Hospitals, hotels and offices lose staff time to carrying cartons, linen and post between rooms. They need an autonomous indoor delivery robot with an open load surface, which one person loads while standing and another unloads after reading a touch screen. A specialist maker will build 200 a year and sell them through dealers, who service them with hand tools and carry no large spares.

It works among people on hard floors, with door sills and ramps, turns on the spot in narrow corridors, and must stop for people, furniture and stair edges. Without power it must stay put on a ramp, yet staff must be able to release it and push it away by its top, with up to 100 N. People will lean on the screen (150 N) and put things down on any lower open surface (300 N).

The screen has a VESA 75 mount and must tilt for short and tall users. The existing dock charges at 29.2 V, 4 A through two sprung contacts, 53 and 71 mm above the floor, which stand 40 mm out from its face.

| Need | Target |
|---|---|
| Payload | 30 kg, centred 100 mm above the load surface |
| Carton that must lie flat | 310 x 220 mm |
| Height of load surface | 750 to 950 mm |
| Circle swept when turning | 600 mm at most |
| Overall height | 1,200 mm at most |
| Mass without load | 55 kg at most |
| Speed on the level | 1.2 m/s |
| Braking distance from that speed, loaded | 0.7 m at most |
| Ramps; sills, taken slowly | 5 degrees; 10 mm |
| Running time | 8 h at 60 W average |
| Build cost; tooling | EUR 5,000 each; EUR 10,000 in all |

## Design

**What the brief asks of the wheels**

I size the drive at the mass limit: 55 + 30 = 85 kg, or 834 N.

- Holding on 5 degrees: 834 x sin 5 = 73 N, which is 3.1 N m on each of two 170 mm wheels.
- Climbing adds about 14 N of rolling drag: 3.7 N m a wheel.
- Worst load on one side's running gear: half the weight, 417 N, doubled for a sill.

**1. A round base with two drive wheels on its middle line**

Turning on the spot within 600 mm rules out steered wheels, which need room to swing round. A 500 mm drum with drive wheels 380 mm apart and four castors turns about its own centre. The toe guard reaches furthest, 265 mm out, so it sweeps 530 mm.

**2. Keeping the tyres on the floor over sills**

- Six wheels on a rigid chassis fail. The front castors touch 133 mm ahead of the axle and the rear ones 182 behind, so a 10 mm sill under the front pair lifts the tyres 5.8 mm.
- Sprung drive wheels keep contact, but their force doesn't grow with the payload, and a tall body pitches on them.
- I put each drive wheel and the front castor of its side on one rocker, pivoted 75 mm ahead of the axle. The tyre takes 44% of the pivot's load with the castor trailing (58/133) and 59% with it reversed (106/181).

A 10 mm sill under the tyre turns the rocker 4.3 degrees, and the body's own pitch adds about 1. The swing is 6 degrees nose down and 4 up, ending on rubber buffers.

The rocker is a milled 6061 carrier with an 8 mm S355 arm to the castor. It swings on a 12 mm pin in a milled fork. The C45 axle is clamped 44 mm from the tyre's middle: 417 x 0.59 x 2 x 44 = 21.6 N m, about 55 MPa at its flats.

**3. Motors in the wheels, brakes beside them**

Only 25 mm separates each carrier from the battery's opening, so a geared motor inboard of the wheel has no place. A direct-drive hub motor gives 4 N m rated and 10 peak against the 3.7 needed. At 135 rpm the tyre runs at 1.2 m/s.

A spring-applied 4 N m brake on each hub holds against the 3.1 N m when power is gone. A latched button opens both brakes for pushing, fed by the pack, or by a hand charger when the pack is flat.

Electrical braking is also limited to 4 N m a wheel: 94 N, or 1.1 m/s2 at 85 kg. The two tyres carry an estimated 270 N together when loaded, so this asks a grip of 0.35.

**4. A frame that carries, and a skin that lifts off**

The load goes from the platform through seven 16 mm bosses to the top plate, four 20 x 40 uprights, the deck, hexagon posts, the middle plate, more posts and the pivot forks, and the 6 mm steel chassis. The other plates are 4 mm aluminium, for the mass limit.

The skin could be moulded, but a mould for a piece 500 mm across and 780 high would take the tooling budget. I roll it from 2 mm aluminium and weld it to the platform. It clears the plates by 2.5 mm, so a dealer can lift it off an intact machine.

**5. Seeing legs, table tops and stairs**

- A lidar looks out through a slot 266 to 296 mm up. The slot's ends give it 241 degrees.
- Its field of view leaves no place for posts under the front edge of the deck, which people will use as a shelf. Two posts stand just behind the field of view; without them the deck would reach 214 mm beyond the nearest posts.
- The upper camera looks level from 845 mm. With its 58 degree field it covers 481 to 1,209 mm at 0.6 m ahead of the drum, more than the robot's own height. A lower one looks 50 degrees down.
- Floor sensors lead the trailing front castors' contact by 79 mm straight ahead. Stopping from 0.3 m/s takes 41 mm on the level. The robot goes faster only where the lower camera sees floor.
- Four ultrasonic pairs cover glass. A switch under the rub strip and a toe edge are the last resort.

**6. Eight hours, low down**

A 25.6 V, 24 Ah pack holds 614 Wh; 80% of it at 60 W lasts 8.2 h. It sits between the wheels, 48 mm above the floor, and comes out downward on a tray with keyholes.

The dock strips lie 4.5 mm behind the rub strip's face, so a flat wall can't bridge them.

**7. A screen that people lean on**

The screen stands on a wedge ahead of the load, on a bent 5 mm steel stand with a 2.5 N m friction hinge. It tilts 30 to 55 degrees from upright. Someone who leans on it overcomes the friction and turns the screen, until a finger on the VESA plate meets an end of a window in the stand; from there the steel takes the load. At the window, 150 N down on the screen's lower edge, 84 mm out, makes 101 MPa in two 15 x 5 mm legs; a level push at the top edge, 154 mm up, makes 185. The steel yields at 235.

The stop button sits on the wedge beside the screen, 910 mm above the floor. On the deck it would be at only 370, where someone standing has to bend for it. Its head stays 2 mm ahead of the wedge's foot, so a carton that touches the foot doesn't press it.

**Making 200 a year without moulds**

- Laser-cut, and bent or rolled where needed: plates, skin, platform, skirt, grille, brackets, tray, stand. Each needs a constant thickness and standard bend radii.
- Milled: forks and carriers, whose bores must be in line.
- Turned: posts, pins, axles, rims and hub covers; covers and axles are also milled.
- Sawn: one extrusion for all uprights.
- Printed in PA12: sonar holders and contact block.
- Bought: castors, motor parts, brakes, bearings, bushes, buffers, battery, sensors, screen, hinge, and the electronics except the power and control boards, which are made to order.

**Cables**

Motor leads leave through the hollow axles, make a free loop that takes the rocker's swing, and are clipped to the forks. Screen and camera leads run inside the pillars, through 15 mm grommets that pass a USB-C plug. The screen's lead parts at a coupler in the wedge. The stop button's lead runs through the left pillar and unplugs from the button's contacts.

**Assembly and service**

1. Fit buffers and lower posts to the chassis, then both complete drive modules.
2. Add floor sensors, driver, power board and contactor; close with the middle plate.
3. Add lidar, fan, computer and the other electronics, then the slot's floor.
4. Build the deck aside with uprights and controls; screw it on.
5. Add linings, rear wall and the top plate with its cameras.
6. Lower the skin over the frame, screw it from below, and plug in the leads of the screen and the stop button through the hand hole.
7. From below, fit the skirt, castors and battery. Plug in the pack and fit the grille.
8. Fit stand and screen; calibrate.

Fuses and the battery plug are behind the grille.

**Check against the brief**

- Payload 30 kg: to be tested. I expect all wheels to stay down on the 5 degree ramp in steady driving.
- Carton: met; 262 mm of depth is free for its 220 at 310 mm width, with the screen at its flattest.
- Load surface: met, 855 mm of 750 to 950.
- Swept circle: met, 530 mm of 600.
- Height: met, 1,087 mm of 1,200, with the screen at its steepest.
- Mass: estimated at 45 kg; to be weighed.
- Speed: 1.2 m/s by calculation, with nothing left for the tyres' squash; to be tested, and the 135 rpm raised if it falls short.
- Braking distance: 0.65 m at 85 kg by calculation; to be tested. The 0.05 m left allows only 0.04 s of delay at 1.2 m/s; if it is longer, the braking torque must rise.
- Ramp: torque and brakes suffice, 3.7 and 3.1 N m of 4. Grip isn't shown: holding asks 73 / 270 = 0.27, and more wherever the slope takes load off the tyres; their load there has to be worked out. The toe edge clears the ramp's foot by about 4 mm; to be tested.
- Sills: missed with the load far forward, when the toe edge may touch the floor beyond. Otherwise 10 mm passes under the 15 mm edge; to be tested. Missed from a standstill: a square edge asks 0.93 of a 75 mm castor's load as push, so with the loads as at rest at least 0.93 x (834 - 270) / 2 = 262 N for the heavier pair, and the motors' peak gives 2 x 10 / 0.085 = 235. Larger castor wheels or a run-up must be worked out.
- Running time: 8.2 h by calculation; to be tested.
- Screen load: missed; 150 N square to the glass at its flattest pushes level with 150 x cos 55 = 86 N, enough to tip the robot. The stand's strength and 300 N on the lower deck: to be tested. Over the lidar I expect under 1 mm of the 6 mm free.
- Push of 100 N at the top: missed while the brakes are closed. The empty robot's 441 N act about 133 mm behind the front castors' contact, so 441 x 133 / 855 = 69 N at the load surface, or 54 N level at the screen's top edge, is enough to tip it forward; at less it already leans onto its buffers. Castors and floor sensors must move outward, and ballast go into the chassis: at the 55 kg limit, 100 N at the screen's top asks at least 100 x 1,087 / 540 = 201 mm from contact to centre of mass; leaning on the screen at its steepest pushes level with 150 x cos 30 = 130 N, and asks more. But the 600 mm circle lets the contact move out by only 300 - 265 = 35 mm, to 168, where 540 N withstand 100 N at up to 907 mm. So the load surface must come down towards 750 mm and the screen's top to 900, and the screen must tilt no steeper than 45 degrees from upright: 150 x cos 45 = 106 N at about 830 mm makes 88 of the 91 N m available. That is tight; the room for the screen and the stability have to be checked. Released, it should start to roll at about 25 N; to be tested.
- Push-away release: met while the pack holds charge; missed with a flat pack, until a hand charger is plugged into the deck. Both brakes need a hand release, pulled from the deck, with a switch that keeps the drives off until it is pushed back; its room beside the wheels has to be worked out.
- Tilt and VESA 75: met, 30 to 55 degrees and 75 x 75 mm.
- Dock: met, strips at 53 and 71 mm; the toe edge reaches 15.5 mm past them, less than the contacts' 40.
- Stopping for people: missed until a safety-rated scanner replaces the lidar. Stopping for furniture and stair edges: to be tested. After each change of direction the castors are still reversed, and the floor sensors lead the foremost ones' contact by only 31 mm forward and 30 backward, less than the 41 mm of a stop from 0.3 m/s, so until they have swung round it keeps to 0.15 m/s, from which it stops in 10 mm on the level.
- Cost and tooling: not costed. The safety-rated scanner named below can take a large part of the EUR 5,000, so its price must be known before release. The rolled skin, stock extrusion, bought castors and an arm that serves either side serve them.
- Dealers' service: not shown. The screws take hand tools, but the bearings are pressed in, so a hub must be exchanged whole, and the welded skin is a large spare. How dealers get both has to be settled.

Trade-offs that I accept:

- The robot must slow to 0.3 m/s for sills and ramp ends, and to 0.6 on ramps.

Weak points that must still change:

- With the load far back, starting uphill on reversed castors can lift the front castors for a moment, and a hard stop while backing downhill rocks it onto its buffers. So the driver must soften starts and stops on ramps, which isn't in the model yet; a test must set by how much, until all wheels stay down. Where only the floor sensors watch, the robot goes downhill at 0.1 m/s at most: full braking leaves 94 - 73 = 21 N, or 0.25 m/s2 at 85 kg, and stops it in 20 mm of the 30 mm lead. A softened stop is longer: it has to be tested, and the speed lowered if it passes the lead. A power failure on the ramp, when the brakes close at once, has to be tested too.
- With the load far forward, the toe edge may touch the floor beyond a sill. That would stop the robot, so the edge's height must be worked out anew with the castors.
- Strip and toe edge can't stop it from full speed before the blow lands. A safety-rated scanner on the safety relay must replace the lidar; it may need a taller slot and more room between the two posts behind it, and costs more.

I have yet to put these changes, and those named in the check above, into the model that follows; all of them hold up its release.

design.py (build123d, millimetres) builds the pieces and their assembly, and ends with product, the parts list, where each made piece names the folder of its shop programs. Its other words: bodies: what moves as one, the first standing still; joins: how the copies of a body hold; joints: a tree, each at 0 in the pose drawn; stops: copies that meet at the end of a range; rolls: how it runs on the floor; cables: drawn only; order: each copy with the way it comes from, and how far; show: about six seconds of the product at work; along: threaded on before the wire is fixed; carries: the load of its use; yearly: how many are made in a year; spec: the ratings, loads, sizes and flows of such a product; drives: what moves each axis; tools: tool points with their payload. Part 1 of 4:

FILE: design.py
"""Indoor delivery robot: a round base with two hub motors on rockers, and a load platform with a touch screen. The front is -x, the left side -y."""

import math

from build123d import *


def polar(r, degrees):
    return r * math.cos(math.radians(degrees)), r * math.sin(math.radians(degrees))


def both(*spots):
    """Each spot on the left, and its twin on the right."""
    return [(x, side * y) for side in SIDES for x, y in spots]


def grid(centre, dx, dy):
    """The corners of a rectangle; two spots if one side is 0."""
    return sorted({(centre[0] + i * dx / 2, centre[1] + j * dy / 2) for i in SIDES for j in SIDES})


def hat(*points):
    """The points of a symmetric line, from those of its right half, outermost first."""
    return [(-x, z) for x, z in points] + list(points[::-1])


def spot_of(place):
    return tuple(place.position)[:2]


SIDES = (-1, 1)
UP, DOWN = (Align.CENTER, Align.CENTER, Align.MIN), (Align.CENTER, Align.CENTER, Align.MAX)
PITCH = {3: 0.5, 4: 0.7, 5: 0.8, 6: 1.0, 10: 1.5}
CLEAR = {3: 3.4, 4: 4.5, 5: 5.5, 6: 6.6, 10: 11}
LEAD = 0.5  # lead-in chamfer
SUNK_HEAD = 2.24  # of the thread's diameter, to ISO 10642
CLINCH = {4: (5.4, 7.9), 5: (6.4, 8.7)}  # shank and body of a self-clinching nut
FLUSH_NUT_D, WASHER_D, WASHER_BORE, WASHER_T = 4.4, 17, 6.4, 3  # flush clinch nut M3; thick washer M6 to DIN 7349

# Body
R, SKIN_T = 250, 2
R_IN = R - SKIN_T
SKIRT_Z, DECK_Z, BROW_Z, TOP_Z, WEDGE_Z = 33, 342, 775, 855, 915
SKIRT_TOP, SHELL_Z = 133, 136  # skirt and body shell end behind the rub strip
GUARD_Z, GUARD_ARC, GUARD_CORNER = 15, (150, 210), 10  # at the front the skirt reaches lower, and carries a safety edge for toes and for steps that the castors can't climb
TOE_H, TOE_T, TOE_END_T, TOE_ARC, TOE_TAPER, TOE_SOCKET_AT = 20, 15, 3, (153, 207), 7, 195  # its ends taper over so many degrees
SEAM_AT, SEAM = 90, 0.05  # degrees: where the butt welds lie, and their gap
ROLLED = (SEAM_AT + SEAM / 2, SEAM_AT + 360 - SEAM / 2)
STRIP_Z, STRIP_T = (116, 143), 3
RIBBON_Z, RIBBON_T, RIBBON_SOCKET_AT, RIBBON_SOCKET_D, RIBBON_SOCKET_L = (117, 132), 1, -38, 8, 6  # the bumper switch under the rub strip
STRIP_R = R + RIBBON_T + STRIP_T
PILLAR_X, WALL_X = -20, 125
FRONT_FLARE, REAR_FLARE, REAR_RIM_Z = 100, 120, 738
WEDGE_FOOT_X, WEDGE_RIDGE_X, WEDGE_FRONT_X = -97, -167, -200
SLOPE = math.degrees(math.atan2(WEDGE_Z - TOP_Z, WEDGE_FOOT_X - WEDGE_RIDGE_X))
PLATFORM_T, PLATFORM_BEND, WELD_GAP = 3, 4, 0.15
SLOT_Z, SLOT_X = (266, 296), -40
GRILLE_Z, GRILLE_HALF, GRILLE_T = (144, 297), 60, 1.2
OPENING_Z, OPENING_HALF = (154, 285.5), 57.7  # the grille laps over this opening
VENT_Z, VENT_W, VENT_STEP, VENTS = (153, 286), 5, 3, 19  # the step in degrees; the count on each side
GRILLE_SCREW_AT, GRILLE_SCREW_Z = (-58.6, 0, 58.6), (148, 291.5)
WALL_T, WALL_HALF, WALL_FLANGE, WALL_FLANGE_HALF = 2, 212, 24, 160
WINDOW_HALF, WINDOW_Z, WINDOW_R = 177, (448, 740), 70
SPEAKER_Y, SPEAKER_Z, DISC_D, DISC_T, SOUND_D = 195, 376, 34, 0.8, 24
LINING_R, LINING_T, LINING_ARC, LINING_SCREW_PITCH = 218, 1.5, (93, 57.5), 160
LEDGE_Z, LEDGE_T, LEDGE_W, LEDGE_ARC = 442, 6, 7, (58, 94)

# Frame
PLATE_T, SHELL_PLAY, SEAL_T = 4, 2.5, 3.5  # the rolled shell clears the plates; sponge strips centre it, and close the gap round the deck
PLATE_R = R_IN - SHELL_PLAY
CHASSIS_R, CHASSIS_Z, CHASSIS_T = 246, 100, 6  # the chassis lies above the castors
FLOOR_Z = CHASSIS_Z + CHASSIS_T
HATCH_L, NOTCH_R, NOTCH_W, NOTCH_L = 188, 227, 90, 30
MIDDLE_Z = 205
SHELF_Z, UNDER_DECK_Z = MIDDLE_Z + PLATE_T, DECK_Z - PLATE_T
STANDOFF_FLATS, STANDOFF_L, LOWER_STANDOFF_L = 14, UNDER_DECK_Z - SHELF_Z, MIDDLE_Z - FLOOR_Z
END_THREAD, END_PILOT = 16, 20  # depths of the M6 holes in the ends of bars
LOWER_STANDOFFS = both((152, 146), (-140, 157))
LIDAR_STANDOFFS, STANDOFF_HOLE = both((-139, 52)), 19  # they prop the front deck, behind the lidar's 240 degrees: 300 N there takes under 1 mm of the 6 above its head
UPPER_STANDOFFS = both((134, 155), (-31, 218), (-6, 158)) + LIDAR_STANDOFFS
UPRIGHT_W, UPRIGHT_D, UPRIGHT_L, UPRIGHT_PORT, UPRIGHT_R, REAR_UPRIGHT_AT = 40, 20, BROW_Z - DECK_Z, 9, 233, 69
UPRIGHT_WALL, UPRIGHT_END_WALL, UPRIGHT_WEB, UPRIGHT_CORNER, VOID_CORNER = 2, 3, 4.5, 1.5, 1
UPRIGHT_Z = (DECK_Z + BROW_Z) / 2
UPRIGHTS = [Location((*spot, UPRIGHT_Z), turn) for side in SIDES for spot, turn in (((PILLAR_X + LINING_T + UPRIGHT_W / 2, side * UPRIGHT_R), 0), (polar(UPRIGHT_R, side * REAR_UPRIGHT_AT), side * (REAR_UPRIGHT_AT - 90)))]
UPRIGHT_SCREWS = [spot_of(place * Pos(side * UPRIGHT_PORT, 0)) for place in UPRIGHTS for side in SIDES]
LINING_SCREW_Z = (-LINING_SCREW_PITCH, 0, LINING_SCREW_PITCH)
BOSSES, BOSS_L = both((45, 175), (-70, 110)) + [(45, 0)] + both((170, 70)), TOP_Z - PLATFORM_T - BROW_Z - PLATE_T
BOSS_D, BOSS_HOLE = 16, 9  # wide holes take up the weld's shrinkage
WALL_SCREWS = [(WALL_X - 16, y) for y in (-135, 0, 135)]
LUG_AT, LUG_W, LUG_L, LUG_SCREW_R = (0, 46, 134, 180, -134, -46), 24, 30, 226
BRACKET_T = 2
BAY_GROMMETS, PILLAR_GROMMETS, SPEAKER_WIRE_HOLES = both((165, 75), (-165, 92)), both((43, 228)), both((112, 205))
BAY_HOLE, PILLAR_HOLE, PILLAR_BORE, LEAD_HOLE, SOCKET_HOLE = 30, 20, 15, 12, 12.3  # a USB-C plug, 12 x 6.5, passes the pillars' grommets
HAND_HOLE_AT, HAND_HOLE, HAND_COVER, HAND_COVER_T, HAND_COVER_PITCH = (-135, 110), (80, 100, 20), (92, 130, 26), 1.5, (0, 116)  # length, width, corner

# Castors, as far out as they can swivel inside the skirt: the front pair on the rockers, the rear pair screwed into the chassis
FRONT_CASTORS, REAR_CASTORS, CASTOR_SWIVELS = both((-157, 84)), both(polar(182, 30)), (0, 0, -70, 0)  # degrees from trailing
CASTORS = [Location((*spot, CHASSIS_Z), swivel) for spot, swivel in zip(FRONT_CASTORS + REAR_CASTORS, CASTOR_SWIVELS)]
CASTOR_D, CASTOR_W, CASTOR_TRAIL, CASTOR_HUB, CASTOR_T, CASTOR_RACE, CASTOR_RACE_H, CASTOR_AXLE = 75, 25, 24, 28, 2, 42, 8, 6
STEM_D, STEM_L, STEM_FLATS, STEM_COLLAR_T, CASTOR_HOLE = 10, 15, 27, 4, 52  # the front castors' heads rise into holes in the chassis

# Hub wheel, z outward along its axle
WHEEL_D, TYRE_W, TRACK = 170, 45, 380
AXLE_Z = WHEEL_D / 2
RIM_D, RIM_BORE, RIM_W, HUB_PCD, HUB_SCREWS, RIM_THREAD, RIM_PILOT = 146, 124, 38, 134, 6, 10, 13
SHOULDER_D, SHOULDER_W = 121, 3  # sets the magnets' depth
COVER_D, COVER_T, SPIGOT_L, SPIGOT_PLAY, COVER_BOSS_D, COVER_BOSS_L, COVER_CONE, COVER_LIP_D = 154, 4, 3, 0.06, 48, 12, 2, 30  # the covers are the tyre's flanges
TYRE_FOOT_W, SQUARE, SQUARE_L = 40, 40, 5  # the flanges squeeze the tyre's foot; the boss' square drives the brake disc
BEARING_BORE, BEARING_D, BEARING_W = 17, 35, 10  # 6003
BEARING_SEAT, TYRE_BORE = BEARING_D - 0.02, 142  # N7 for the turning ring; the tyre is stretched on
BEARING_Z, END_FLOAT = RIM_W / 2 - SPIGOT_L, 0.2  # the float keeps the covers from loading the bearings endwise
AXLE_ENDS, SEAT_D, COLLAR_D, COLLAR_Z, GROOVE_D, GROOVE_Z = (-78, 27), 22, 28, (-6, -3), 21, (13, 14.3)  # groove to DIN 471
FLATS, FLATS_Z, CABLE_BORE, CABLE_PORT_D, CABLE_PORT_Z = 14, -44, 8, 8, -11
KEY_W, KEY_L, KEY_Z, KEYWAY_DEEP = 6, 12, 4.5, 3.5  # DIN 6885 A
STATOR_D, STACK, AIR_GAP, SLOTS, POLES, MAGNET_L = 115, 20, 0.6, 27, 30, 24
BRAKE_D, BRAKE_L, BRAKE_PCD, BRAKE_THREAD, BRAKE_LEAD_R, BRAKE_LEAD_HOLE = 84, 19, 56, 7, 17, 8  # its back lies on the carrier
BRAKE_HOLES = [polar(BRAKE_PCD / 2, a) for a in range(-90, 270, 60)]
BRAKE_SCREWS = BRAKE_HOLES[:4]

# Suspension. Each drive wheel shares a rocker with the front castor of its side: all six wheels keep to an uneven floor, and the tyres take their share of any load
PIVOT_X, ROCK = -75, (-6, 4)  # degrees, nose down and nose up: a 10 mm strip under the tyre asks 5.5, the foot of a 5 degree ramp 3.6
CLAMP_GAP, CLAMP_L = 1, 46
CLAMP_T, CLAMP_SCREWS, CLAMP_THREAD, CLAMP_PILOT = 8, grid((0, 0), 31, 16), 14, 18  # 3 N m on each screw
CARRIER_L, CARRIER_W, CARRIER_Z, BEAM_H, BEAM_END = 76, 30, (CLAMP_GAP - FLATS / 2, 56), 28, PIVOT_X - 42  # heights from the axle; a beam reaches forward past the pivot
CARRIER_Y, CARRIER_ROOM = TRACK / 2 + FLATS_Z - CARRIER_W / 2, (-44, 48)
ARM_Z, ARM_T, ARM_NECK_X = AXLE_Z + CARRIER_Z[1], 8, BEAM_END + 10
ARM_SCREWS, ARM_CASTOR = both((ARM_NECK_X, 8), (20, 8)), (FRONT_CASTORS[1][0], FRONT_CASTORS[1][1] - CARRIER_Y)
POST_D, POST_L, POST_THREAD, POST_PILOT = 30, ARM_Z - CHASSIS_Z, 18, 22  # between the arm and its castor
PIVOT_Z, PIVOT_D, PIVOT_PLAY, PIVOT_HEAD_D, PIVOT_HEAD_L = ARM_Z - BEAM_H / 2, 12, 0.04, 16, 5
BUSH_D, BUSH_L, BUSH_FLANGE, BUSH_T = 14, 12, 20, 1
FORK_L, FORK_W, FORK_H, FORK_SLOT_H, FORK_PLAY = 40, 60, MIDDLE_Z - FLOOR_Z, 64, 0.3  # a fork stands between chassis and middle plate; its -y side is inboard
FORK_SLOT_W, FORK_PIVOT_Z, CHEEK_Y = CARRIER_W + 2 * BUSH_T + FORK_PLAY, PIVOT_Z - FLOOR_Z, 23
FORK_FOOT_SCREWS, FORK_DOWELS = ([(side * x, side * CHEEK_Y) for side in SIDES] for x in (-10, 10))
FORK_TOP_SCREWS, FORK_THREAD, FORK_PILOT, FORK_SINK = grid((0, 0), 0, 40), 12, 14, 11.6  # the top screws are sunk, under the router and the converter
FORKS = [Location((PIVOT_X, side * CARRIER_Y, FLOOR_Z), 90 - side * 90) for side in SIDES]
FOOT_SCREW_SPOTS, DOWEL_SPOTS, TOP_SCREW_SPOTS = ([spot_of(fork * Pos(*spot)) for fork in FORKS for spot in spots] for spots in (FORK_FOOT_SCREWS, FORK_DOWELS, FORK_TOP_SCREWS))
DOWEL_D, DOWEL_L, DOWEL_OUT, DOWEL_SEAT, DOWEL_SEAT_L, DOWEL_DRILL, DOWEL_HOLE = 5, 12, 5, 4.98, 8, 4.8, 5.1  # ISO 2338 m6, tight in the fork and free in the chassis: they set the wheels' toe
BUFFER_D, BUFFER_L, BUFFER_STUD = 25, 25, 10  # on the chassis, where the arm's nose and tail land at the ends of the swing
BUFFER_X = [PIVOT_X + (ARM_Z - PIVOT_Z - (FLOOR_Z + BUFFER_L - PIVOT_Z) * math.cos(a)) / math.sin(a) for a in map(math.radians, ROCK)]
BUFFERS = both(*[(x, CARRIER_Y) for x in BUFFER_X])
CLIP_D, CLIP_W, CLIP_T, CLIP_LEGS, CLIP_REACH, CLIP_END = 6, 10, 1.2, 2.6, 11, 16
FORK_CLIP = Location(Plane((0, -FORK_W / 2, 62), (0, 0, 1), (0, -1, 0)))  # holds the motor's leads

# Lower bay
BATTERY_SIZE, BATTERY_Z, BATTERY_SCREWS, BATTERY_THREAD = (170, 160, 130), 48, grid((0, 0), 130, 110), 10
BATTERY_LEAD = (65, -45, BATTERY_SIZE[2])
TRAY_T, TRAY_W, TRAY_FLANGE, KEYHOLE_D, KEYHOLE_L = 2, 150, 26, 10.5, 9
TRAY_HALF, HATCH_W = BATTERY_SIZE[0] / 2 + 1 + TRAY_T, BATTERY_SIZE[1] + 2 * (KEYHOLE_L + 2)
TRAY_SCREWS = grid((0, 0), 2 * (TRAY_HALF + 15), 100)
DRIVER_AT, DRIVER_SIZE, DRIVER_PITCH = (-150, 0), (83, 123, 25), (70, 113)
CONTACTOR_AT, CONTACTOR_SIZE, CONTACTOR_PITCH = (140, 117), (76, 36, 56), (64, 0)
EAR_T, BOARD_T, BOARD_LIFT, BOARD_HOLE = 2, 1.6, 8, 3.2
POWER_BOARD_AT, POWER_BOARD_SIZE, POWER_BOARD_PITCH = (160, 0), (84, 140), (74, 130)  # its fuses and the battery's plug lie behind the grille
POWER_PLUGS = {"battery": (31, -45), "drive": (31, 15), "dock": (-34, -52), "socket": (-34, -37), "5 V": (-34, -22), "12 V": (-34, -7), "relay": (-34, 8), "sense": (-34, 23), "switch": (5, 32),
               "enable": (-34, 48), "contactor": (-20, 62), "release": (28, 36.5)}
END_SENSOR_AT, SIDE_SENSOR_R, SIDE_SENSOR_AT = (212, 42), 234, (-57, 57, 123, -123)
FLOOR_SENSORS = ([Location((end * END_SENSOR_AT[0], side * END_SENSOR_AT[1], CHASSIS_Z), 90 + side * 90) * Rot(180, 0, 0) for end, side in ((1, -1), (1, 1), (-1, 1), (-1, -1))]
                 + [Location((*polar(SIDE_SENSOR_R, a), CHASSIS_Z), a - 90) * Rot(180, 0, 0) for a in SIDE_SENSOR_AT])
CHASSIS_GROMMETS, CHASSIS_HOLE = [polar(SIDE_SENSOR_R - 24, a) for a in SIDE_SENSOR_AT], 16
FLOOR_SENSOR_SIZE, FLOOR_SENSOR_PITCH, FLOOR_SENSOR_PLUG = (46, 13, 13), (37, 0), (0, 10.5, 7)
FLOOR_SENSOR_SCREWS = [spot_of(sensor * Pos(*spot)) for sensor in FLOOR_SENSORS for spot in grid((0, 0), *FLOOR_SENSOR_PITCH)]
DOCK_SOCKET_AT = (-205, 0)

# Upper bay
COMPUTER_AT, COMPUTER_SIZE, COMPUTER_PITCH = (90, 0), (110, 170, 50), (80, 158)
IMU_AT, IMU_SIZE, IMU_PITCH = (0, 0), (30, 56, 14), (0, 46)
ROUTER_AT, ROUTER_SIZE, ROUTER_PITCH = (-97, 113), (72, 88, 26), (0, 78)
CONVERTER_12_AT, CONVERTER_5_AT, CONVERTER_SIZE, CONVERTER_PITCH = (88, 117), (-87, -118), (82, 48, 24), (72, 0)
RAIL_AT, RAIL_L, RAIL_W, RAIL_H, RAIL_T, RAIL_PITCH, RELAY_SIZE = (96, -120), 60, 35, 7.5, 1, (0, 42), (99, 22.5, 80)  # top-hat rail to EN 60715
CONTROL_BOARD_AT, CONTROL_BOARD_SIZE, CONTROL_BOARD_PITCH = (-84, 0), (80, 130), (70, 120)
CONTROL_PLUGS = {"sonar 1": (33, -45), "drive": (33, -27), "imu": (33, -9), "computer": (33, 9), "gauge": (33, 27), "sonar 2": (33, 45), "sonar 3": (-33, 45), "sense": (-33, 27), "sonar 4": (-33, -45),
                 "supply": (-18, -58), "speaker 1": (0, -58), "relay": (18, -58), "fan": (-18, 58), "speaker 2": (0, 58), "button": (18, 58),
                 "floor 2": (-33, 12), "floor 3": (-33, -2), "floor 4": (-33, -16), "floor 1": (-33, -30), "floor 5": (19, -34), "floor 6": (18, 43), "floor 7": (2, 43), "floor 8": (19, -42)}
FAN_S, FAN_T, FAN_PITCH, FAN_BORE, FAN_HUB, FAN_BLADES, FAN_X, FAN_Z, FAN_FOOT = 80, 25, 71.5, 76.4, 35, 7, 192, 257, 26
FAN_BRACKET_SCREWS = both((FAN_X - 17, 30))
LIDAR_X, LIDAR_Z, LIDAR_D, LIDAR_BASE_H, LIDAR_H, LIDAR_SCAN = -185, 249, 76, 20, 41, 31
LIDAR_SCREWS = [polar(26, a) for a in (0, 120, 240)]
LIDAR_BRACKET_W, LIDAR_BRACKET_HALF, LIDAR_FOOT = 68, 42, 22
LIDAR_BRACKET_SCREWS = grid((0, 0), 44, 2 * (LIDAR_BRACKET_HALF + 14))
SLOT_T = 2
SLOT_FLOOR_SPACERS, SLOT_CEILING_SPACERS = both((-68, 200), (-200, 102)), both((-152, 171)) + [(-231, 0)]
SLOT_FLOOR_LIFT, SLOT_CEILING_DROP = SLOT_Z[0] - SLOT_T - SHELF_Z, UNDER_DECK_Z - SLOT_Z[1] - SLOT_T
# The lower camera looks 50 degrees down: its 58 degree field takes in the floor from 0.1 to 2 m ahead of the skirt
CAMERA_SIZE, CAMERA_PITCH, CAMERA_TILT, CAMERA_X, CAMERA_RISE, CAMERA_BRACKET_W, CAMERA_FOOT, CAMERA_LIP = (25, 90, 25), 45, 50, -138, 39, 58, 22, 9
CAMERA_NOTCH_W, CAMERA_NOTCH_X, CAMERA_NOTCH_Z = 104, -168, 791
UPPER_CAMERA_X, UPPER_CAMERA_REACH, UPPER_CAMERA_RISE, UPPER_WINDOW_H = -109, 59, 66, 30
CAMERA_BACKS = [Location((x, 0, BROW_Z + PLATE_T), 180) for x in (CAMERA_X, UPPER_CAMERA_X)]
CAMERA_SEATS = [seat * Pos(0, 0, -CAMERA_SIZE[2] / 2) for seat in (Rot(0, CAMERA_TILT, 0) * Pos(0, 0, CAMERA_RISE), Pos(UPPER_CAMERA_REACH, 0, UPPER_CAMERA_RISE))]  # on their brackets
CAMERAS = [back * seat * Location((CAMERA_SIZE[0] / 2, 0, 0), 180) for back, seat in zip(CAMERA_BACKS, CAMERA_SEATS)]
CAMERA_SCREWS, CAMERA_FOOT_SCREWS = grid((0, CAMERA_SIZE[2] / 2), CAMERA_PITCH, 0), grid((-14, 0), 0, CAMERA_PITCH)

# Skirt fittings, all within the rub strip's circle
SONAR_AT, SONAR_Z, SONAR_Y, SONAR_D, SONAR_BACK, HOLDER_SIZE = (-30, 30, 150, 210), 97, 16.5, 16, 238.5, (62, 30)
SONAR_SCREWS, SONAR_BOARD_SCREW_Z = grid((0, 0), 12, 20), (-7, 7)  # degrees round the skirt, and height
SONAR_PLUG = (SONAR_BACK - BOARD_T - 3, 16, -6)  # its socket faces sideways under the chassis, where a hand reaches it from below
CONTACT_AT, CONTACT_Z, CONTACT_BACK, CONTACT_FACE, CONTACT_FLANGE, CONTACT_NOSE = 180, 62, 233.5, 247, (112, 35), (84, 35)
CONTACT_SCREWS, CONTACT_WINDOW = grid((0, 0), 23, 24), 10.2
CHARGE_STRIP, CHARGE_STRIP_Z, CHARGE_SCREW_Y, CHARGE_LEAD_Y, CHARGE_POCKET = (70, 10, 4), (-9, 9), (-25, 25), (12, -12), 1.5

# Rear deck
BIG_BUTTONS, SMALL_BUTTON_AT, CHARGE_SOCKET_AT = both((204, 89)), (222, 0), (177, 137)  # reset and brake release; main switch
SERVICE_SOCKETS = [(182, y) for y in (-41, -14, 14, 41)]
ANTENNAS, ANTENNA_D, ANTENNA_L = both((216, 54)), 15, 157
GAUGE_AT, GAUGE_FACE, GAUGE_BODY = (145, 0), (13, 84), (9, 80)

# Screen and stand
SCREEN_TILT, TILT_RANGE, SCREEN_TOP = 45, (30, 55), (-200, 1082)  # degrees from upright
SCREEN_SIZE, SCREEN_BACK, SCREEN_BACK_FROM, GLASS_SIZE, GLASS_FROM = (186, 238, 19), (140, 220, 21), 20, (140, 180), 24
VESA, VESA_FROM, VESA_BOSS, VESA_PLATE, STAND_T = 75, 80, 2, 90, 5  # VESA 75, M4
HINGE_L, HINGE_T, HINGE_BARREL, HINGE_PITCH, HINGE_SPLIT, HINGE_PIN, HINGE_SINK = 50, 6, 13, 30, 31, 6, 10.6
PIN_DROP, FINGER_X, FINGER_W, FINGER_L, TONGUE_W = 18, 31, 34, 50, 66
FOOT_D, FOOT_SCREWS = 84, both((26, 12), (-17, 12))
SCREEN_DEPTH = SCREEN_SIZE[2] + SCREEN_BACK[2] + VESA_BOSS
SCREEN_FACE = Location((SCREEN_TOP[0], 0, SCREEN_TOP[1]), (0, 90 - SCREEN_TILT, 0))  # x runs down the glass
SCREEN_PLACE = SCREEN_FACE * Pos(VESA_FROM, 0, -SCREEN_DEPTH)
VESA_PLACE = SCREEN_PLACE * Pos(PIN_DROP, 0, -STAND_T)
PIN = (VESA_PLACE * Pos(0, 0, -HINGE_BARREL / 2)).position
TONGUE_X = PIN.X + HINGE_BARREL / 2
FOOT_PLACE = Location(((WEDGE_FOOT_X + WEDGE_RIDGE_X) / 2, 0, (TOP_Z + WEDGE_Z) / 2), (0, SLOPE, 0))
STOP_AT, STOP_HEAD_D, STOP_COLLAR_D, STOP_H, STOP_TRAVEL = (-5, 152), 52, 46, 28, 5  # on the wedge's slope, beside the screen; its head stays ahead of the wedge's foot, where cartons end
STOP_PLACE = FOOT_PLACE * Pos(*STOP_AT)
SCREEN_SOCKET = (-181.5, 60)

# Side views of bent sheet: one face as a line, with the metal on its left, and the thickness and inner radii
CREASE = PLATFORM_T * math.tan(math.radians(SLOPE / 2))
PLATFORM_LINE = ([(WEDGE_FRONT_X + PLATFORM_T, BROW_Z), (WEDGE_FRONT_X + PLATFORM_T, WEDGE_Z - PLATFORM_T), (WEDGE_RIDGE_X - CREASE, WEDGE_Z - PLATFORM_T), (WEDGE_FOOT_X - CREASE, TOP_Z - PLATFORM_T), (R, TOP_Z - PLATFORM_T)], PLATFORM_T, PLATFORM_BEND)
WALL_LINE = ([(WALL_X - WALL_FLANGE, DECK_Z), (WALL_X, DECK_Z), (WALL_X, BROW_Z), (WALL_X - WALL_FLANGE, BROW_Z)], WALL_T, WALL_T)
LINING_KNEE = (LINING_R - PILLAR_X * math.cos(math.radians(LINING_ARC[0]))) / math.sin(math.radians(LINING_ARC[0]))
LINING_LINE = ([(PILLAR_X, PLATE_R - 0.5), (PILLAR_X, LINING_KNEE), polar(LINING_R / math.cos(math.radians(LINING_ARC[0] - LINING_ARC[1]) / 2), sum(LINING_ARC) / 2), polar(LINING_R / math.cos(math.radians(1.2)), LINING_ARC[1] - 1.2)], LINING_T, [LINING_T, LINING_R])
SLOT_FLOOR_LINE = ([(-R, 0), (SLOT_X, 0), (SLOT_X, SLOT_Z[1] - SLOT_Z[0] + SLOT_T - 0.5)], SLOT_T, SLOT_T)
CAMERA_BRACKET_LINE = ([(-CAMERA_FOOT, 0), (0, 0), polar(CAMERA_RISE + CAMERA_LIP, 90 - CAMERA_TILT)], BRACKET_T, BRACKET_T)
UPPER_CAMERA_BRACKET_LINE = ([(-CAMERA_FOOT, 0), (0, 0), (UPPER_CAMERA_REACH, UPPER_CAMERA_REACH / math.tan(math.radians(CAMERA_TILT))), (UPPER_CAMERA_REACH, UPPER_CAMERA_RISE + CAMERA_LIP)], BRACKET_T, BRACKET_T)
FAN_BRACKET_LINE = ([(-FAN_FOOT, 0), (0, 0), (0, FAN_Z - SHELF_Z + FAN_S / 2 + 3)], BRACKET_T, BRACKET_T)
LIDAR_SEAT = LIDAR_Z - SHELF_Z - BRACKET_T
LIDAR_BRACKET_LINE = (hat((LIDAR_BRACKET_HALF + LIDAR_FOOT, 0), (LIDAR_BRACKET_HALF, 0), (LIDAR_BRACKET_HALF, LIDAR_SEAT)), BRACKET_T, BRACKET_T)
TRAY_LINE = (hat((TRAY_HALF + TRAY_FLANGE, CHASSIS_Z - TRAY_T), (TRAY_HALF, CHASSIS_Z - TRAY_T), (TRAY_HALF, BATTERY_Z - TRAY_T)), TRAY_T, TRAY_T)
STAND_LINE = ([(TONGUE_X, PIN.Z - 7.5), (TONGUE_X, TOP_Z + (WEDGE_FOOT_X - TONGUE_X) * math.tan(math.radians(SLOPE))), (FOOT_PLACE.position.X, FOOT_PLACE.position.Z)], STAND_T, STAND_T)
VESA_LINE = ([(-PIN_DROP - VESA_PLATE / 2, 0), (FINGER_X, 0), (FINGER_X, -FINGER_L)], STAND_T, STAND_T)


# Sketches and cutters that several pieces share


def bend_radii(points, t, inner):
    """The radius of the line itself at each corner: it is the outer face where it turns left."""
    radii = inner if isinstance(inner, list) else [inner] * (len(points) - 2)
    left = [(b[0] - a[0]) * (c[1] - b[1]) > (b[1] - a[1]) * (c[0] - b[0]) for a, b, c in zip(points, points[1:], points[2:])]
    return [r + t * outer for r, outer in zip(radii, left)]


def bent_face(line, width, plane=Plane.XZ):
    """One face of a bent sheet, centred on the plane, with the metal behind it."""
    with BuildLine() as path:
        FilletPolyline(*line[0], radius=bend_radii(*line))
    return Shell.extrude(plane * Pos(0, 0, width / 2) * path.wire(), -width * plane.z_dir)


def bent(line, width, plane=Plane.XZ):
    return Solid.thicken(bent_face(line, width, plane), -line[1])


def sector(inner, outer, start, end):
    with BuildSketch() as band:
        with BuildLine():
            CenterArc((0, 0), outer, 0, end - start)
            CenterArc((0, 0), inner, 0, end - start)
            Line((inner, 0), (outer, 0))
            Line(polar(inner, end - start), polar(outer, end - start))
        make_face()
    return Rot(0, 0, start) * band.sketch


def section(*points):
    """Half of a turned piece, as radius and height."""
    with BuildSketch(Plane.XZ) as half:
        with BuildLine():
            Polyline(*points, close=True)
        make_face()
    return half.sketch


def radial(degrees, r, z):
    """A place on the drum, with z pointing outward."""
    return Location((*polar(r, degrees), z), degrees) * Rot(0, 90, 0)


def drill_point(d):
    return d / 2 / math.tan(math.radians(59))


def tapped(d, thread, pilot):
    """A blind tapped hole, down from z = 0."""
    core = d - PITCH[d]
    return revolve(section((0, 0), (d / 2, 0), (d / 2, -thread), (core / 2, -thread), (core / 2, -pilot), (0, -pilot - drill_point(core))), Axis.Z, mode=Mode.PRIVATE)


def holes(*patterns):
    """Patterns of (diameter, spots); one at a thread's own diameter is tapped."""
    with BuildSketch() as pattern:
        for d, spots in patterns:
            with Locations(*spots):
                Circle(d / 2)
    return pattern.sketch


def moved(spots, x=0, y=0):
    return [(a + x, b + y) for a, b in spots]


def above(spots, z):
    return [Pos(x, y, z) for x, y in spots]


def below(spots, z):
    return [Pos(x, y, z) * Rot(180, 0, 0) for x, y in spots]


# Body: rolled and welded aluminium sheet


GRILLE_SCREWS = [radial(a, R, z) for a in GRILLE_SCREW_AT for z in GRILLE_SCREW_Z]


def make_body_shell():
    # The big openings keep their scrap on bridges until the drum is rolled, welded and rolled round again; the seam is ground flush on both faces. Cut at once here
    front, rear, nose = PILLAR_X - FRONT_FLARE, WALL_X + REAR_FLARE, (WEDGE_FRONT_X + PLATFORM_T) * R / R_IN
    with BuildPart() as drum:
        extrude(Pos(0, 0, SHELL_Z) * sector(R - 20, R, *ROLLED), WEDGE_Z - SHELL_Z, dir=(0, 0, 1))
        with BuildSketch(Plane.XZ):
            with BuildLine():  # the open front, the wedge and the platform's level
                Line((-R - 1, DECK_Z), (front, DECK_Z))
                RadiusArc((front, DECK_Z), (PILLAR_X, DECK_Z + FRONT_FLARE), -FRONT_FLARE)
                Line((PILLAR_X, DECK_Z + FRONT_FLARE), (PILLAR_X, BROW_Z - FRONT_FLARE))
                RadiusArc((PILLAR_X, BROW_Z - FRONT_FLARE), (front, BROW_Z), -FRONT_FLARE)
                Polyline((front, BROW_Z), (nose, BROW_Z), (nose, WEDGE_Z + 1), (-R - 1, WEDGE_Z + 1), (-R - 1, DECK_Z))
            make_face()
            Polygon((WEDGE_RIDGE_X, WEDGE_Z), (WEDGE_FOOT_X, TOP_Z), (R + 1, TOP_Z), (R + 1, WEDGE_Z), align=None)
            with BuildLine():  # the open back
                Polyline((rear, REAR_RIM_Z), (R + 1, REAR_RIM_Z), (R + 1, DECK_Z), (WALL_X, DECK_Z), (WALL_X, REAR_RIM_Z - REAR_FLARE))
                RadiusArc((WALL_X, REAR_RIM_Z - REAR_FLARE), (rear, REAR_RIM_Z), REAR_FLARE)
            make_face()
            with Locations((SLOT_X, SLOT_Z[0])):  # lidar slot
                Rectangle(R, SLOT_Z[1] - SLOT_Z[0], align=(Align.MAX, Align.MIN))
            with Locations((polar(R, OPENING_HALF)[0], OPENING_Z[0])):  # opening behind the grille; the hoop under it stays closed
                Rectangle(R, OPENING_Z[1] - OPENING_Z[0], align=Align.MIN)
        extrude(amount=R + 1, both=True, mode=Mode.SUBTRACT)
        with Locations(*GRILLE_SCREWS):
            Cylinder(FLUSH_NUT_D / 2, 4 * SKIN_T, rotation=(0, 0, 45), mode=Mode.SUBTRACT)
    skin = drum.faces().sort_by(SortBy.AREA)[-1]
    with BuildPart() as shell:
        add(Solid.thicken(Shell(skin.split(Plane.YZ.offset(SLOT_X), Keep.ALL)), -SKIN_T), clean=False)
    return shell.part


def make_platform():
    # The edge lies inside the body shell, and is welded all round from above and ground flush
    edge, heel = R_IN - WELD_GAP, WEDGE_FRONT_X + PLATFORM_T + PLATFORM_BEND
    front_half, heel_half = math.sqrt(edge**2 - (WEDGE_FRONT_X + PLATFORM_T) ** 2) - WELD_GAP, math.sqrt(edge**2 - heel**2)
    with BuildPart() as plan:
        with BuildSketch():
            Circle(edge)
            for side in SIDES:  # the front flange and its bend clear the shell's ends
                Polygon(*[(-R, side * front_half), (heel - PLATFORM_BEND / 2, side * front_half), (heel, side * heel_half), (heel, side * R), (-R, side * R)][::side], align=None, mode=Mode.SUBTRACT)
        extrude(amount=WEDGE_Z)
    with BuildPart() as platform:
        add(Solid.thicken(Shell((bent_face(PLATFORM_LINE, 2 * R + 2) & plan.solid()).faces()), -PLATFORM_T))
        with BuildSketch(Plane.YZ.offset(WEDGE_FRONT_X)):  # the cameras' notch and window
            with Locations((0, BROW_Z)):
                RectangleRounded(CAMERA_NOTCH_W, 2 * (CAMERA_NOTCH_Z - BROW_Z), 6)
            with Locations((0, BROW_Z + PLATE_T + UPPER_CAMERA_RISE)):
                RectangleRounded(CAMERA_NOTCH_W, UPPER_WINDOW_H, 6)
        extrude(amount=PLATFORM_T, mode=Mode.SUBTRACT)
        extrude(FOOT_PLACE * holes((CLINCH[5][0], FOOT_SCREWS), (22.3, [STOP_AT])), PLATFORM_T, both=True, mode=Mode.SUBTRACT)
        extrude(Pos(0, 0, WEDGE_Z) * holes((SOCKET_HOLE, [SCREEN_SOCKET])), PLATFORM_T, both=True, mode=Mode.SUBTRACT)
    return platform.part


RIBBON_SOCKETS = [radial(a, R, sum(RIBBON_Z) / 2) for a in (RIBBON_SOCKET_AT, TOE_SOCKET_AT)]  # to the safety relay, and on to the toe edge
TOE_SOCKET = radial(TOE_SOCKET_AT, R, GUARD_Z + TOE_H / 2)


def make_skirt():
    with BuildPart() as skirt:
        extrude(Pos(0, 0, SKIRT_Z) * sector(R_IN, R, *ROLLED), SKIRT_TOP - SKIRT_Z, dir=(0, 0, 1))
        extrude(Pos(0, 0, GUARD_Z) * sector(R_IN, R, *GUARD_ARC), SKIRT_Z - GUARD_Z, dir=(0, 0, 1))
        fillet(skirt.edges().filter_by(GeomType.LINE).group_by(Axis.Z)[0], GUARD_CORNER)
        with Locations(*RIBBON_SOCKETS, TOE_SOCKET):
            Cylinder(RIBBON_SOCKET_D / 2 + 0.5, 4 * SKIN_T, mode=Mode.SUBTRACT)
        extrude(Pos(0, 0, CONTACT_Z) * sector(R_IN - 1, R + 1, CONTACT_AT - CONTACT_WINDOW, CONTACT_AT + CONTACT_WINDOW), CONTACT_NOSE[1] / 2 + 0.5, both=True, mode=Mode.SUBTRACT)
        with Locations(*[radial(a + side * math.degrees(math.asin(SONAR_Y / R_IN)), R, SONAR_Z) for a in SONAR_AT for side in SIDES]):
            Cylinder(SONAR_D / 2 + 0.6, 4 * SKIN_T, mode=Mode.SUBTRACT)
        with Locations(*[radial(a + turn, R, SONAR_Z + z) for a in SONAR_AT for turn, z in SONAR_SCREWS]):
            Cylinder(1.3, 4 * SKIN_T, mode=Mode.SUBTRACT)
        with Locations(*[radial(CONTACT_AT + turn, R, CONTACT_Z + z) for turn, z in CONTACT_SCREWS]):
            Cylinder(CLEAR[3] / 2, 4 * SKIN_T, mode=Mode.SUBTRACT)
    return skirt.part


def make_skirt_lug():
    with BuildPart() as lug:
        with BuildSketch():
            with Locations((R_IN - LUG_SCREW_R, 0)):
                Rectangle(LUG_L, LUG_W, align=(Align.MAX, Align.CENTER))
            with Locations((-LUG_SCREW_R, 0)):
                Circle(R_IN, mode=Mode.INTERSECT)
            Circle(CLEAR[5] / 2, mode=Mode.SUBTRACT)
        extrude(amount=PLATE_T)
    return lug.part


def make_rub_strip():
    with BuildPart() as strip:  # bonded over the bumper switch on the skirt, so that the body lifts off
        extrude(sector(STRIP_R - STRIP_T, STRIP_R, *ROLLED), STRIP_Z[1] - STRIP_Z[0], dir=(0, 0, 1))
    return strip.part


def make_grille():
    with BuildPart() as grille:
        extrude(Pos(0, 0, GRILLE_Z[0]) * sector(R, R + GRILLE_T, -GRILLE_HALF, GRILLE_HALF), GRILLE_Z[1] - GRILLE_Z[0], dir=(0, 0, 1))
        with Locations(*[radial(side * k * VENT_STEP, R, sum(VENT_Z) / 2) for side in SIDES for k in range(1, VENTS + 1)]):
            Box(VENT_Z[1] - VENT_Z[0], VENT_W, 4 * SKIN_T, mode=Mode.SUBTRACT)
        with Locations(*GRILLE_SCREWS):
            Cylinder(CLEAR[3] / 2, 4 * SKIN_T, rotation=(0, 0, 45), mode=Mode.SUBTRACT)
    return grille.part


def make_rear_wall():
    relief = 2.5 * WALL_T
    with BuildPart() as wall:
        add(bent(WALL_LINE, 2 * WALL_FLANGE_HALF))
        with BuildSketch(Plane.YZ.offset(WALL_X)):
            with Locations((0, UPRIGHT_Z)):
                Rectangle(2 * WALL_HALF, UPRIGHT_L)
            with Locations((0, DECK_Z), (0, BROW_Z)):  # bend reliefs
                Rectangle(2 * (WALL_FLANGE_HALF + WALL_T), 2 * relief, mode=Mode.SUBTRACT)
        extrude(amount=-WALL_T)
        with BuildSketch(Plane.YZ.offset(WALL_X)):
            with Locations((0, sum(WINDOW_Z) / 2)):
                RectangleRounded(2 * WINDOW_HALF, WINDOW_Z[1] - WINDOW_Z[0], WINDOW_R)
            with Locations((-SPEAKER_Y, SPEAKER_Z), (SPEAKER_Y, SPEAKER_Z)):
                Circle(SOUND_D / 2)
        extrude(amount=-WALL_T, mode=Mode.SUBTRACT)
        extrude(Pos(0, 0, DECK_Z) * holes((CLEAR[4], WALL_SCREWS)), UPRIGHT_L, mode=Mode.SUBTRACT)
    return wall.part


def make_pillar_lining():
    with BuildPart() as lining:  # the same piece turned over lines the left pillar
        add(bent(LINING_LINE, UPRIGHT_L - 1, Plane.XY))
        extrude(Plane.YZ.offset(PILLAR_X) * holes((CLEAR[3], [(UPRIGHT_R, z) for z in LINING_SCREW_Z])), LINING_T, mode=Mode.SUBTRACT)
    return lining.part


def make_shelf_ledge():
    with BuildPart() as ledge:
        extrude(sector(LINING_R - LEDGE_W, LINING_R, *LEDGE_ARC), LEDGE_T / 2, both=True)
    return ledge.part


def make_speaker_disc():
    with BuildPart() as disc:
        with BuildSketch():
            Circle(DISC_D / 2)
            Circle(1.25, mode=Mode.SUBTRACT)
            for row in (1, 2, 3):
                with PolarLocations(3.5 * row, 6 * row):
                    Circle(1.25, mode=Mode.SUBTRACT)
        extrude(amount=DISC_T)
    return disc.part


# Frame


def make_chassis_plate():
    with BuildPart() as plate:
        with BuildSketch(Plane.XY.offset(CHASSIS_Z)):
            Circle(CHASSIS_R)
            with Locations(*both((0, TRACK / 2))):  # wheel wells
                RectangleRounded(WHEEL_D + 14, TYRE_W + 13, 12, mode=Mode.SUBTRACT)
            RectangleRounded(COVER_BOSS_D + 12, TRACK + RIM_W + 2 * COVER_BOSS_L + 6, 4, mode=Mode.SUBTRACT)  # room for the hubs' bosses
            with Locations((sum(CARRIER_ROOM) / 2, 0)):  # room for the carriers and brakes to swing
                Rectangle(CARRIER_ROOM[1] - CARRIER_ROOM[0], TRACK, mode=Mode.SUBTRACT)
            RectangleRounded(HATCH_L, HATCH_W, 5, mode=Mode.SUBTRACT)  # the battery comes out downward
            with Locations(*[Location(polar(NOTCH_R, a), a) for a in SONAR_AT]):  # the skirt's fittings pass with their plugs in
                RectangleRounded(NOTCH_L, NOTCH_W, 4, align=(Align.MIN, Align.CENTER), mode=Mode.SUBTRACT)
            with Locations(Location(polar(NOTCH_R, TOE_SOCKET_AT), TOE_SOCKET_AT) * Pos(0, -RIBBON_SOCKET_D)):  # and so does the toe edge's lead
                RectangleRounded(NOTCH_L, NOTCH_L, 4, align=Align.MIN, mode=Mode.SUBTRACT)
        extrude(amount=CHASSIS_T)
        extrude(holes((STEM_D, REAR_CASTORS), (6, BUFFERS), (CLEAR[6], LOWER_STANDOFFS + FOOT_SCREW_SPOTS), (DOWEL_HOLE, DOWEL_SPOTS), (CASTOR_HOLE, FRONT_CASTORS), (CHASSIS_HOLE, CHASSIS_GROMMETS),
                      (5, TRAY_SCREWS + [polar(LUG_SCREW_R, a) for a in LUG_AT]), (SOCKET_HOLE, [DOCK_SOCKET_AT]),
                      (4, grid(DRIVER_AT, *DRIVER_PITCH) + grid(CONTACTOR_AT, *CONTACTOR_PITCH) + FLOOR_SENSOR_SCREWS), (3, grid(POWER_BOARD_AT, *POWER_BOARD_PITCH))), FLOOR_Z, mode=Mode.SUBTRACT)
    return plate.part


UNIT_SCREWS = (grid(COMPUTER_AT, *COMPUTER_PITCH) + grid(IMU_AT, *IMU_PITCH) + grid(ROUTER_AT, *ROUTER_PITCH) + grid(CONVERTER_12_AT, *CONVERTER_PITCH)
               + grid(CONVERTER_5_AT, *CONVERTER_PITCH) + FAN_BRACKET_SCREWS + moved(LIDAR_BRACKET_SCREWS, LIDAR_X))


def make_middle_plate():
    with BuildPart() as plate:
        Cylinder(PLATE_R, PLATE_T, align=UP)
        extrude(holes((CLEAR[6], LOWER_STANDOFFS + UPPER_STANDOFFS), (CLEAR[4], SLOT_FLOOR_SPACERS), (BAY_HOLE, BAY_GROMMETS),
                      (4, UNIT_SCREWS + grid(RAIL_AT, *RAIL_PITCH)), (3, grid(CONTROL_BOARD_AT, *CONTROL_BOARD_PITCH))), PLATE_T, mode=Mode.SUBTRACT)
        with Locations(*above(TOP_SCREW_SPOTS, PLATE_T)):
            CounterSinkHole(CLEAR[5] / 2, FORK_SINK / 2, counter_sink_angle=90)
    return plate.part


def make_deck():
    with BuildPart() as deck:
        with BuildSketch():
            Circle(PLATE_R)
            with Locations(GAUGE_AT):
                Rectangle(GAUGE_BODY[0] + 0.4, GAUGE_BODY[1] + 0.4, mode=Mode.SUBTRACT)
        extrude(amount=PLATE_T)
        extrude(holes((CLEAR[6], UPPER_STANDOFFS + UPRIGHT_SCREWS), (CLEAR[4], SLOT_CEILING_SPACERS), (4, WALL_SCREWS), (PILLAR_HOLE, PILLAR_GROMMETS), (LEAD_HOLE, SPEAKER_WIRE_HOLES),
                      (22.3, BIG_BUTTONS), (19.3, [SMALL_BUTTON_AT]), (20.3, [CHARGE_SOCKET_AT]), (SOCKET_HOLE, SERVICE_SOCKETS), (6.5, ANTENNAS)), PLATE_T, mode=Mode.SUBTRACT)
    return deck.part


def make_top_plate():
    with BuildPart() as plate:
        with BuildSketch():
            Circle(PLATE_R)
            with Locations((WEDGE_FRONT_X + PLATFORM_T + SHELL_PLAY, 0)):
                Rectangle(R, 2 * R, align=(Align.MAX, Align.CENTER), mode=Mode.SUBTRACT)
            with Locations((CAMERA_NOTCH_X, 0)):
                RectangleRounded(R, CAMERA_NOTCH_W, 6, align=(Align.MAX, Align.CENTER), mode=Mode.SUBTRACT)
            with Locations(HAND_HOLE_AT):  # the leads of screen and stop button are plugged in through here, once the body is on
                RectangleRounded(*HAND_HOLE, mode=Mode.SUBTRACT)
        extrude(amount=PLATE_T)
        extrude(holes((CLEAR[6], UPRIGHT_SCREWS), (BOSS_HOLE, BOSSES), (PILLAR_HOLE, PILLAR_GROMMETS),
                      (4, WALL_SCREWS + grid(HAND_HOLE_AT, *HAND_COVER_PITCH) + [spot_of(back * Pos(*spot)) for back in CAMERA_BACKS for spot in CAMERA_FOOT_SCREWS])), PLATE_T, mode=Mode.SUBTRACT)
    return plate.part


def make_hand_hole_cover():
    with BuildPart() as cover:
        with BuildSketch():
            RectangleRounded(*HAND_COVER)
        extrude(amount=HAND_COVER_T)
        extrude(holes((CLEAR[4], grid((0, 0), *HAND_COVER_PITCH))), HAND_COVER_T, mode=Mode.SUBTRACT)
    return cover.part


def tapped_bar(d, length, ends, *hole):
    with BuildPart() as bar:
        Cylinder(d / 2, length, align=UP)
        chamfer(bar.edges().filter_by(GeomType.CIRCLE), LEAD)
        with Locations(*[Rot(180, 0, 0), Pos(0, 0, length)][:ends]):
            add(tapped(*hole), mode=Mode.SUBTRACT)
    return bar.part


def hexagon_bar(length):
    corner = STANDOFF_FLATS / 2 - LEAD
    with BuildPart() as bar:  # a spanner holds it while its screws go in
        with BuildSketch():
            RegularPolygon(STANDOFF_FLATS / 2, 6, major_radius=False)
        extrude(amount=length)
        revolve(section((0, 0), (corner, 0), (corner + 3, 3), (corner + 3, length - 3), (corner, length), (0, length)), Axis.Z, mode=Mode.INTERSECT)
        with Locations(Rot(180, 0, 0), Pos(0, 0, length)):
            add(tapped(6, END_THREAD, END_PILOT), mode=Mode.SUBTRACT)
    return bar.part


def make_standoff():
    return hexagon_bar(STANDOFF_L)


def make_lower_standoff():
    return hexagon_bar(LOWER_STANDOFF_L)


def make_platform_boss():
    return tapped_bar(BOSS_D, BOSS_L, 1, 6, END_THREAD, END_PILOT)  # welded on while screwed to a copy of the top plate


def upright_voids():
    """The three voids of the 20 x 40 extrusion, as (middle, width, height); the webs between them hold the screw ports."""
    inner, outer, high = UPRIGHT_PORT + UPRIGHT_WEB, UPRIGHT_W / 2 - UPRIGHT_END_WALL, UPRIGHT_D - 2 * UPRIGHT_WALL
    return [(0, 2 * (UPRIGHT_PORT - UPRIGHT_WEB), high)] + [(side * (inner + outer) / 2, outer - inner, high) for side in SIDES]

def make_upright():
    with BuildPart() as upright:
        with BuildSketch():
            RectangleRounded(UPRIGHT_W, UPRIGHT_D, UPRIGHT_CORNER)
            for x, w, h in upright_voids():
                with Locations((x, 0)):
                    RectangleRounded(w, h, VOID_CORNER, mode=Mode.SUBTRACT)
            with GridLocations(2 * UPRIGHT_PORT, 0, 2, 1):
                Circle((6 - PITCH[6]) / 2, mode=Mode.SUBTRACT)
        extrude(amount=UPRIGHT_L / 2, both=True)
        with Locations(*[(x * UPRIGHT_PORT, 0, z * (UPRIGHT_L - END_THREAD) / 2) for x in SIDES for z in SIDES]):
            Cylinder(6 / 2, END_THREAD, mode=Mode.SUBTRACT)
        extrude(Plane.YZ.offset(-UPRIGHT_W / 2) * holes((3, [(0, z) for z in LINING_SCREW_Z])), UPRIGHT_END_WALL, mode=Mode.SUBTRACT)
    return upright.part


def make_fan_bracket():
    centre = (0, FAN_Z - SHELF_Z)
    with BuildPart() as bracket:
        add(bent(FAN_BRACKET_LINE, FAN_S + 8))
        extrude(holes((CLEAR[4], moved(FAN_BRACKET_SCREWS, -FAN_X))), BRACKET_T, mode=Mode.SUBTRACT)
        extrude(Plane.YZ * holes((FAN_BORE, [centre]), (CLINCH[4][0], grid(centre, FAN_PITCH, FAN_PITCH))), -BRACKET_T, mode=Mode.SUBTRACT)
    return bracket.part


def make_lidar_bracket():
    with BuildPart() as bracket:
        add(bent(LIDAR_BRACKET_LINE, LIDAR_BRACKET_W, Plane.YZ))
        extrude(holes((CLEAR[4], LIDAR_BRACKET_SCREWS), (CLEAR[3], LIDAR_SCREWS)), LIDAR_Z - SHELF_Z, mode=Mode.SUBTRACT)
    return bracket.part


def camera_bracket(line, seat):
    with BuildPart() as bracket:
        add(bent(line, CAMERA_BRACKET_W))
        extrude(holes((CLEAR[4], CAMERA_FOOT_SCREWS)), BRACKET_T, mode=Mode.SUBTRACT)
        extrude(seat * (Plane.YZ * holes((CLEAR[3], CAMERA_SCREWS))), -BRACKET_T, mode=Mode.SUBTRACT)
    return bracket.part


def make_camera_bracket():
    return camera_bracket(CAMERA_BRACKET_LINE, CAMERA_SEATS[0])


def make_upper_camera_bracket():
    return camera_bracket(UPPER_CAMERA_BRACKET_LINE, CAMERA_SEATS[1])


def make_slot_floor():
    with BuildPart() as floor:
        add(bent(SLOT_FLOOR_LINE, 2 * math.sqrt(PLATE_R**2 - (SLOT_X - 2 * SLOT_T) ** 2)))
        with BuildSketch():
            with Locations((SLOT_X - 2 * SLOT_T, 0)):
                Rectangle(R, 2 * R, align=(Align.MAX, Align.CENTER))
            Circle(PLATE_R, mode=Mode.SUBTRACT)
        extrude(amount=SLOT_T, mode=Mode.SUBTRACT)
        extrude(holes((CLEAR[4], SLOT_FLOOR_SPACERS), (LIDAR_D + 4, [(LIDAR_X, 0)]), (STANDOFF_HOLE, LIDAR_STANDOFFS)), SLOT_T, mode=Mode.SUBTRACT)
    return floor.part


def make_slot_ceiling():
    with BuildPart() as ceiling:
        with BuildSketch():
            Circle(PLATE_R)
            with Locations((SLOT_X, 0)):
                Rectangle(R, 2 * R, align=(Align.MAX, Align.CENTER), mode=Mode.INTERSECT)
        extrude(amount=SLOT_T)
        extrude(holes((CLEAR[4], SLOT_CEILING_SPACERS), (STANDOFF_HOLE, LIDAR_STANDOFFS)), SLOT_T, mode=Mode.SUBTRACT)
    return ceiling.part


def make_battery_tray():
    # The battery is screwed to it. With its screws slackened it still hangs in its keyholes, until it is slid aside and lowered by its walls
    with BuildPart() as tray:
        add(bent(TRAY_LINE, TRAY_W))
        with BuildSketch():
            with Locations(*moved(TRAY_SCREWS, y=-KEYHOLE_L / 2)):
                SlotCenterToCenter(KEYHOLE_L, CLEAR[5], rotation=90)
            add(holes((KEYHOLE_D, moved(TRAY_SCREWS, y=-KEYHOLE_L)), (CLEAR[5], BATTERY_SCREWS)))
        extrude(amount=CHASSIS_Z, mode=Mode.SUBTRACT)
    return tray.part


# Hub wheel and suspension


def axle_profile():
    j, s, c, g, shoulder = BEARING_BORE / 2, SEAT_D / 2, COLLAR_D / 2, GROOVE_D / 2, BEARING_Z - END_FLOAT
    return [(j - LEAD, AXLE_ENDS[0]), (j, AXLE_ENDS[0] + LEAD), (j, -BEARING_Z), (s, -BEARING_Z), (s, COLLAR_Z[0]), (c, COLLAR_Z[0]), (c, COLLAR_Z[1]), (s, COLLAR_Z[1]),
            (s, GROOVE_Z[0]), (g, GROOVE_Z[0]), (g, GROOVE_Z[1]), (s, GROOVE_Z[1]), (s, shoulder - 0.3), (s - 0.3, shoulder), (j, shoulder), (j, AXLE_ENDS[1] - LEAD), (j - LEAD, AXLE_ENDS[1])]


CABLE_BORE_END = CABLE_PORT_Z + CABLE_PORT_D / 2 + 0.5


def make_axle():
    with BuildPart() as axle:
        revolve(section(*axle_profile(), (0, AXLE_ENDS[1]), (0, CABLE_BORE_END + drill_point(CABLE_BORE)), (CABLE_BORE / 2, CABLE_BORE_END), (CABLE_BORE / 2, AXLE_ENDS[0])), Axis.Z)
        with Locations(*[(side * (FLATS + 5) / 2, 0, FLATS_Z) for side in SIDES]):  # the flats take the motor's reaction
            Box(5, BEARING_BORE, FLATS_Z - AXLE_ENDS[0], align=DOWN, mode=Mode.SUBTRACT)
        with BuildSketch(Plane.YZ.offset(SEAT_D / 2 - KEYWAY_DEEP)):
            with Locations((0, KEY_Z)):
                SlotOverall(KEY_L, KEY_W, rotation=90)
        extrude(amount=KEY_W, mode=Mode.SUBTRACT)
        extrude(Plane.YZ * holes((CABLE_PORT_D, [(0, CABLE_PORT_Z)])), SEAT_D, mode=Mode.SUBTRACT)
    return axle.part


HUB_SCREW_SPOTS = [polar(HUB_PCD / 2, k * 360 / HUB_SCREWS) for k in range(HUB_SCREWS)]


def make_rim():
    inner, outer, half, shoulder, seat = RIM_BORE / 2, RIM_D / 2, RIM_W / 2, SHOULDER_D / 2, -MAGNET_L / 2
    with BuildPart() as rim:  # the magnets' back iron
        revolve(section((inner + LEAD, -half), (outer - LEAD, -half), (outer, LEAD - half), (outer, half - LEAD), (outer - LEAD, half), (inner + LEAD, half), (inner, half - LEAD),
                        (inner, seat), (shoulder, seat), (shoulder, seat - SHOULDER_W), (inner, seat - SHOULDER_W), (inner, LEAD - half)), Axis.Z)
        with Locations(*[Rot(turn, 0, 0) * Pos(x, y, half) for turn in (0, 180) for x, y in HUB_SCREW_SPOTS]):
            add(tapped(4, RIM_THREAD, RIM_PILOT), mode=Mode.SUBTRACT)
    return rim.part


def make_hub_cover():
    spigot, seat, boss, rim = (RIM_BORE - SPIGOT_PLAY) / 2, BEARING_SEAT / 2, COVER_BOSS_D / 2, COVER_D / 2
    with BuildPart() as cover:
        revolve(section((seat + LEAD, -SPIGOT_L), (spigot - LEAD, -SPIGOT_L), (spigot, LEAD - SPIGOT_L), (spigot, 0), (rim, 0), (rim, COVER_T), (boss + COVER_CONE, COVER_T), (boss, COVER_T + COVER_CONE), (boss, COVER_BOSS_L),
                        (COVER_LIP_D / 2, COVER_BOSS_L), (COVER_LIP_D / 2, BEARING_W - SPIGOT_L), (seat, BEARING_W - SPIGOT_L), (seat, LEAD - SPIGOT_L)), Axis.Z)
        with Locations((0, 0, COVER_BOSS_L)), PolarLocations(SQUARE / 2, 4):
            Box(boss, COVER_BOSS_D, SQUARE_L, align=(Align.MIN, Align.CENTER, Align.MAX), mode=Mode.SUBTRACT)
        extrude(holes((CLEAR[4], HUB_SCREW_SPOTS)), COVER_T, mode=Mode.SUBTRACT)
    return cover.part


AXLE_SLOT_W = BEARING_BORE + 0.2
CARRIER_HOLES = ((CLEAR[4], [(x, z) for z, x in BRAKE_SCREWS]), (BRAKE_LEAD_HOLE, [(0, BRAKE_LEAD_R)]))


BUSH_SEATS = [Pos(PIVOT_X, side * CARRIER_W / 2, PIVOT_Z - AXLE_Z) * Rot(-side * 90, 0, 0) for side in SIDES]
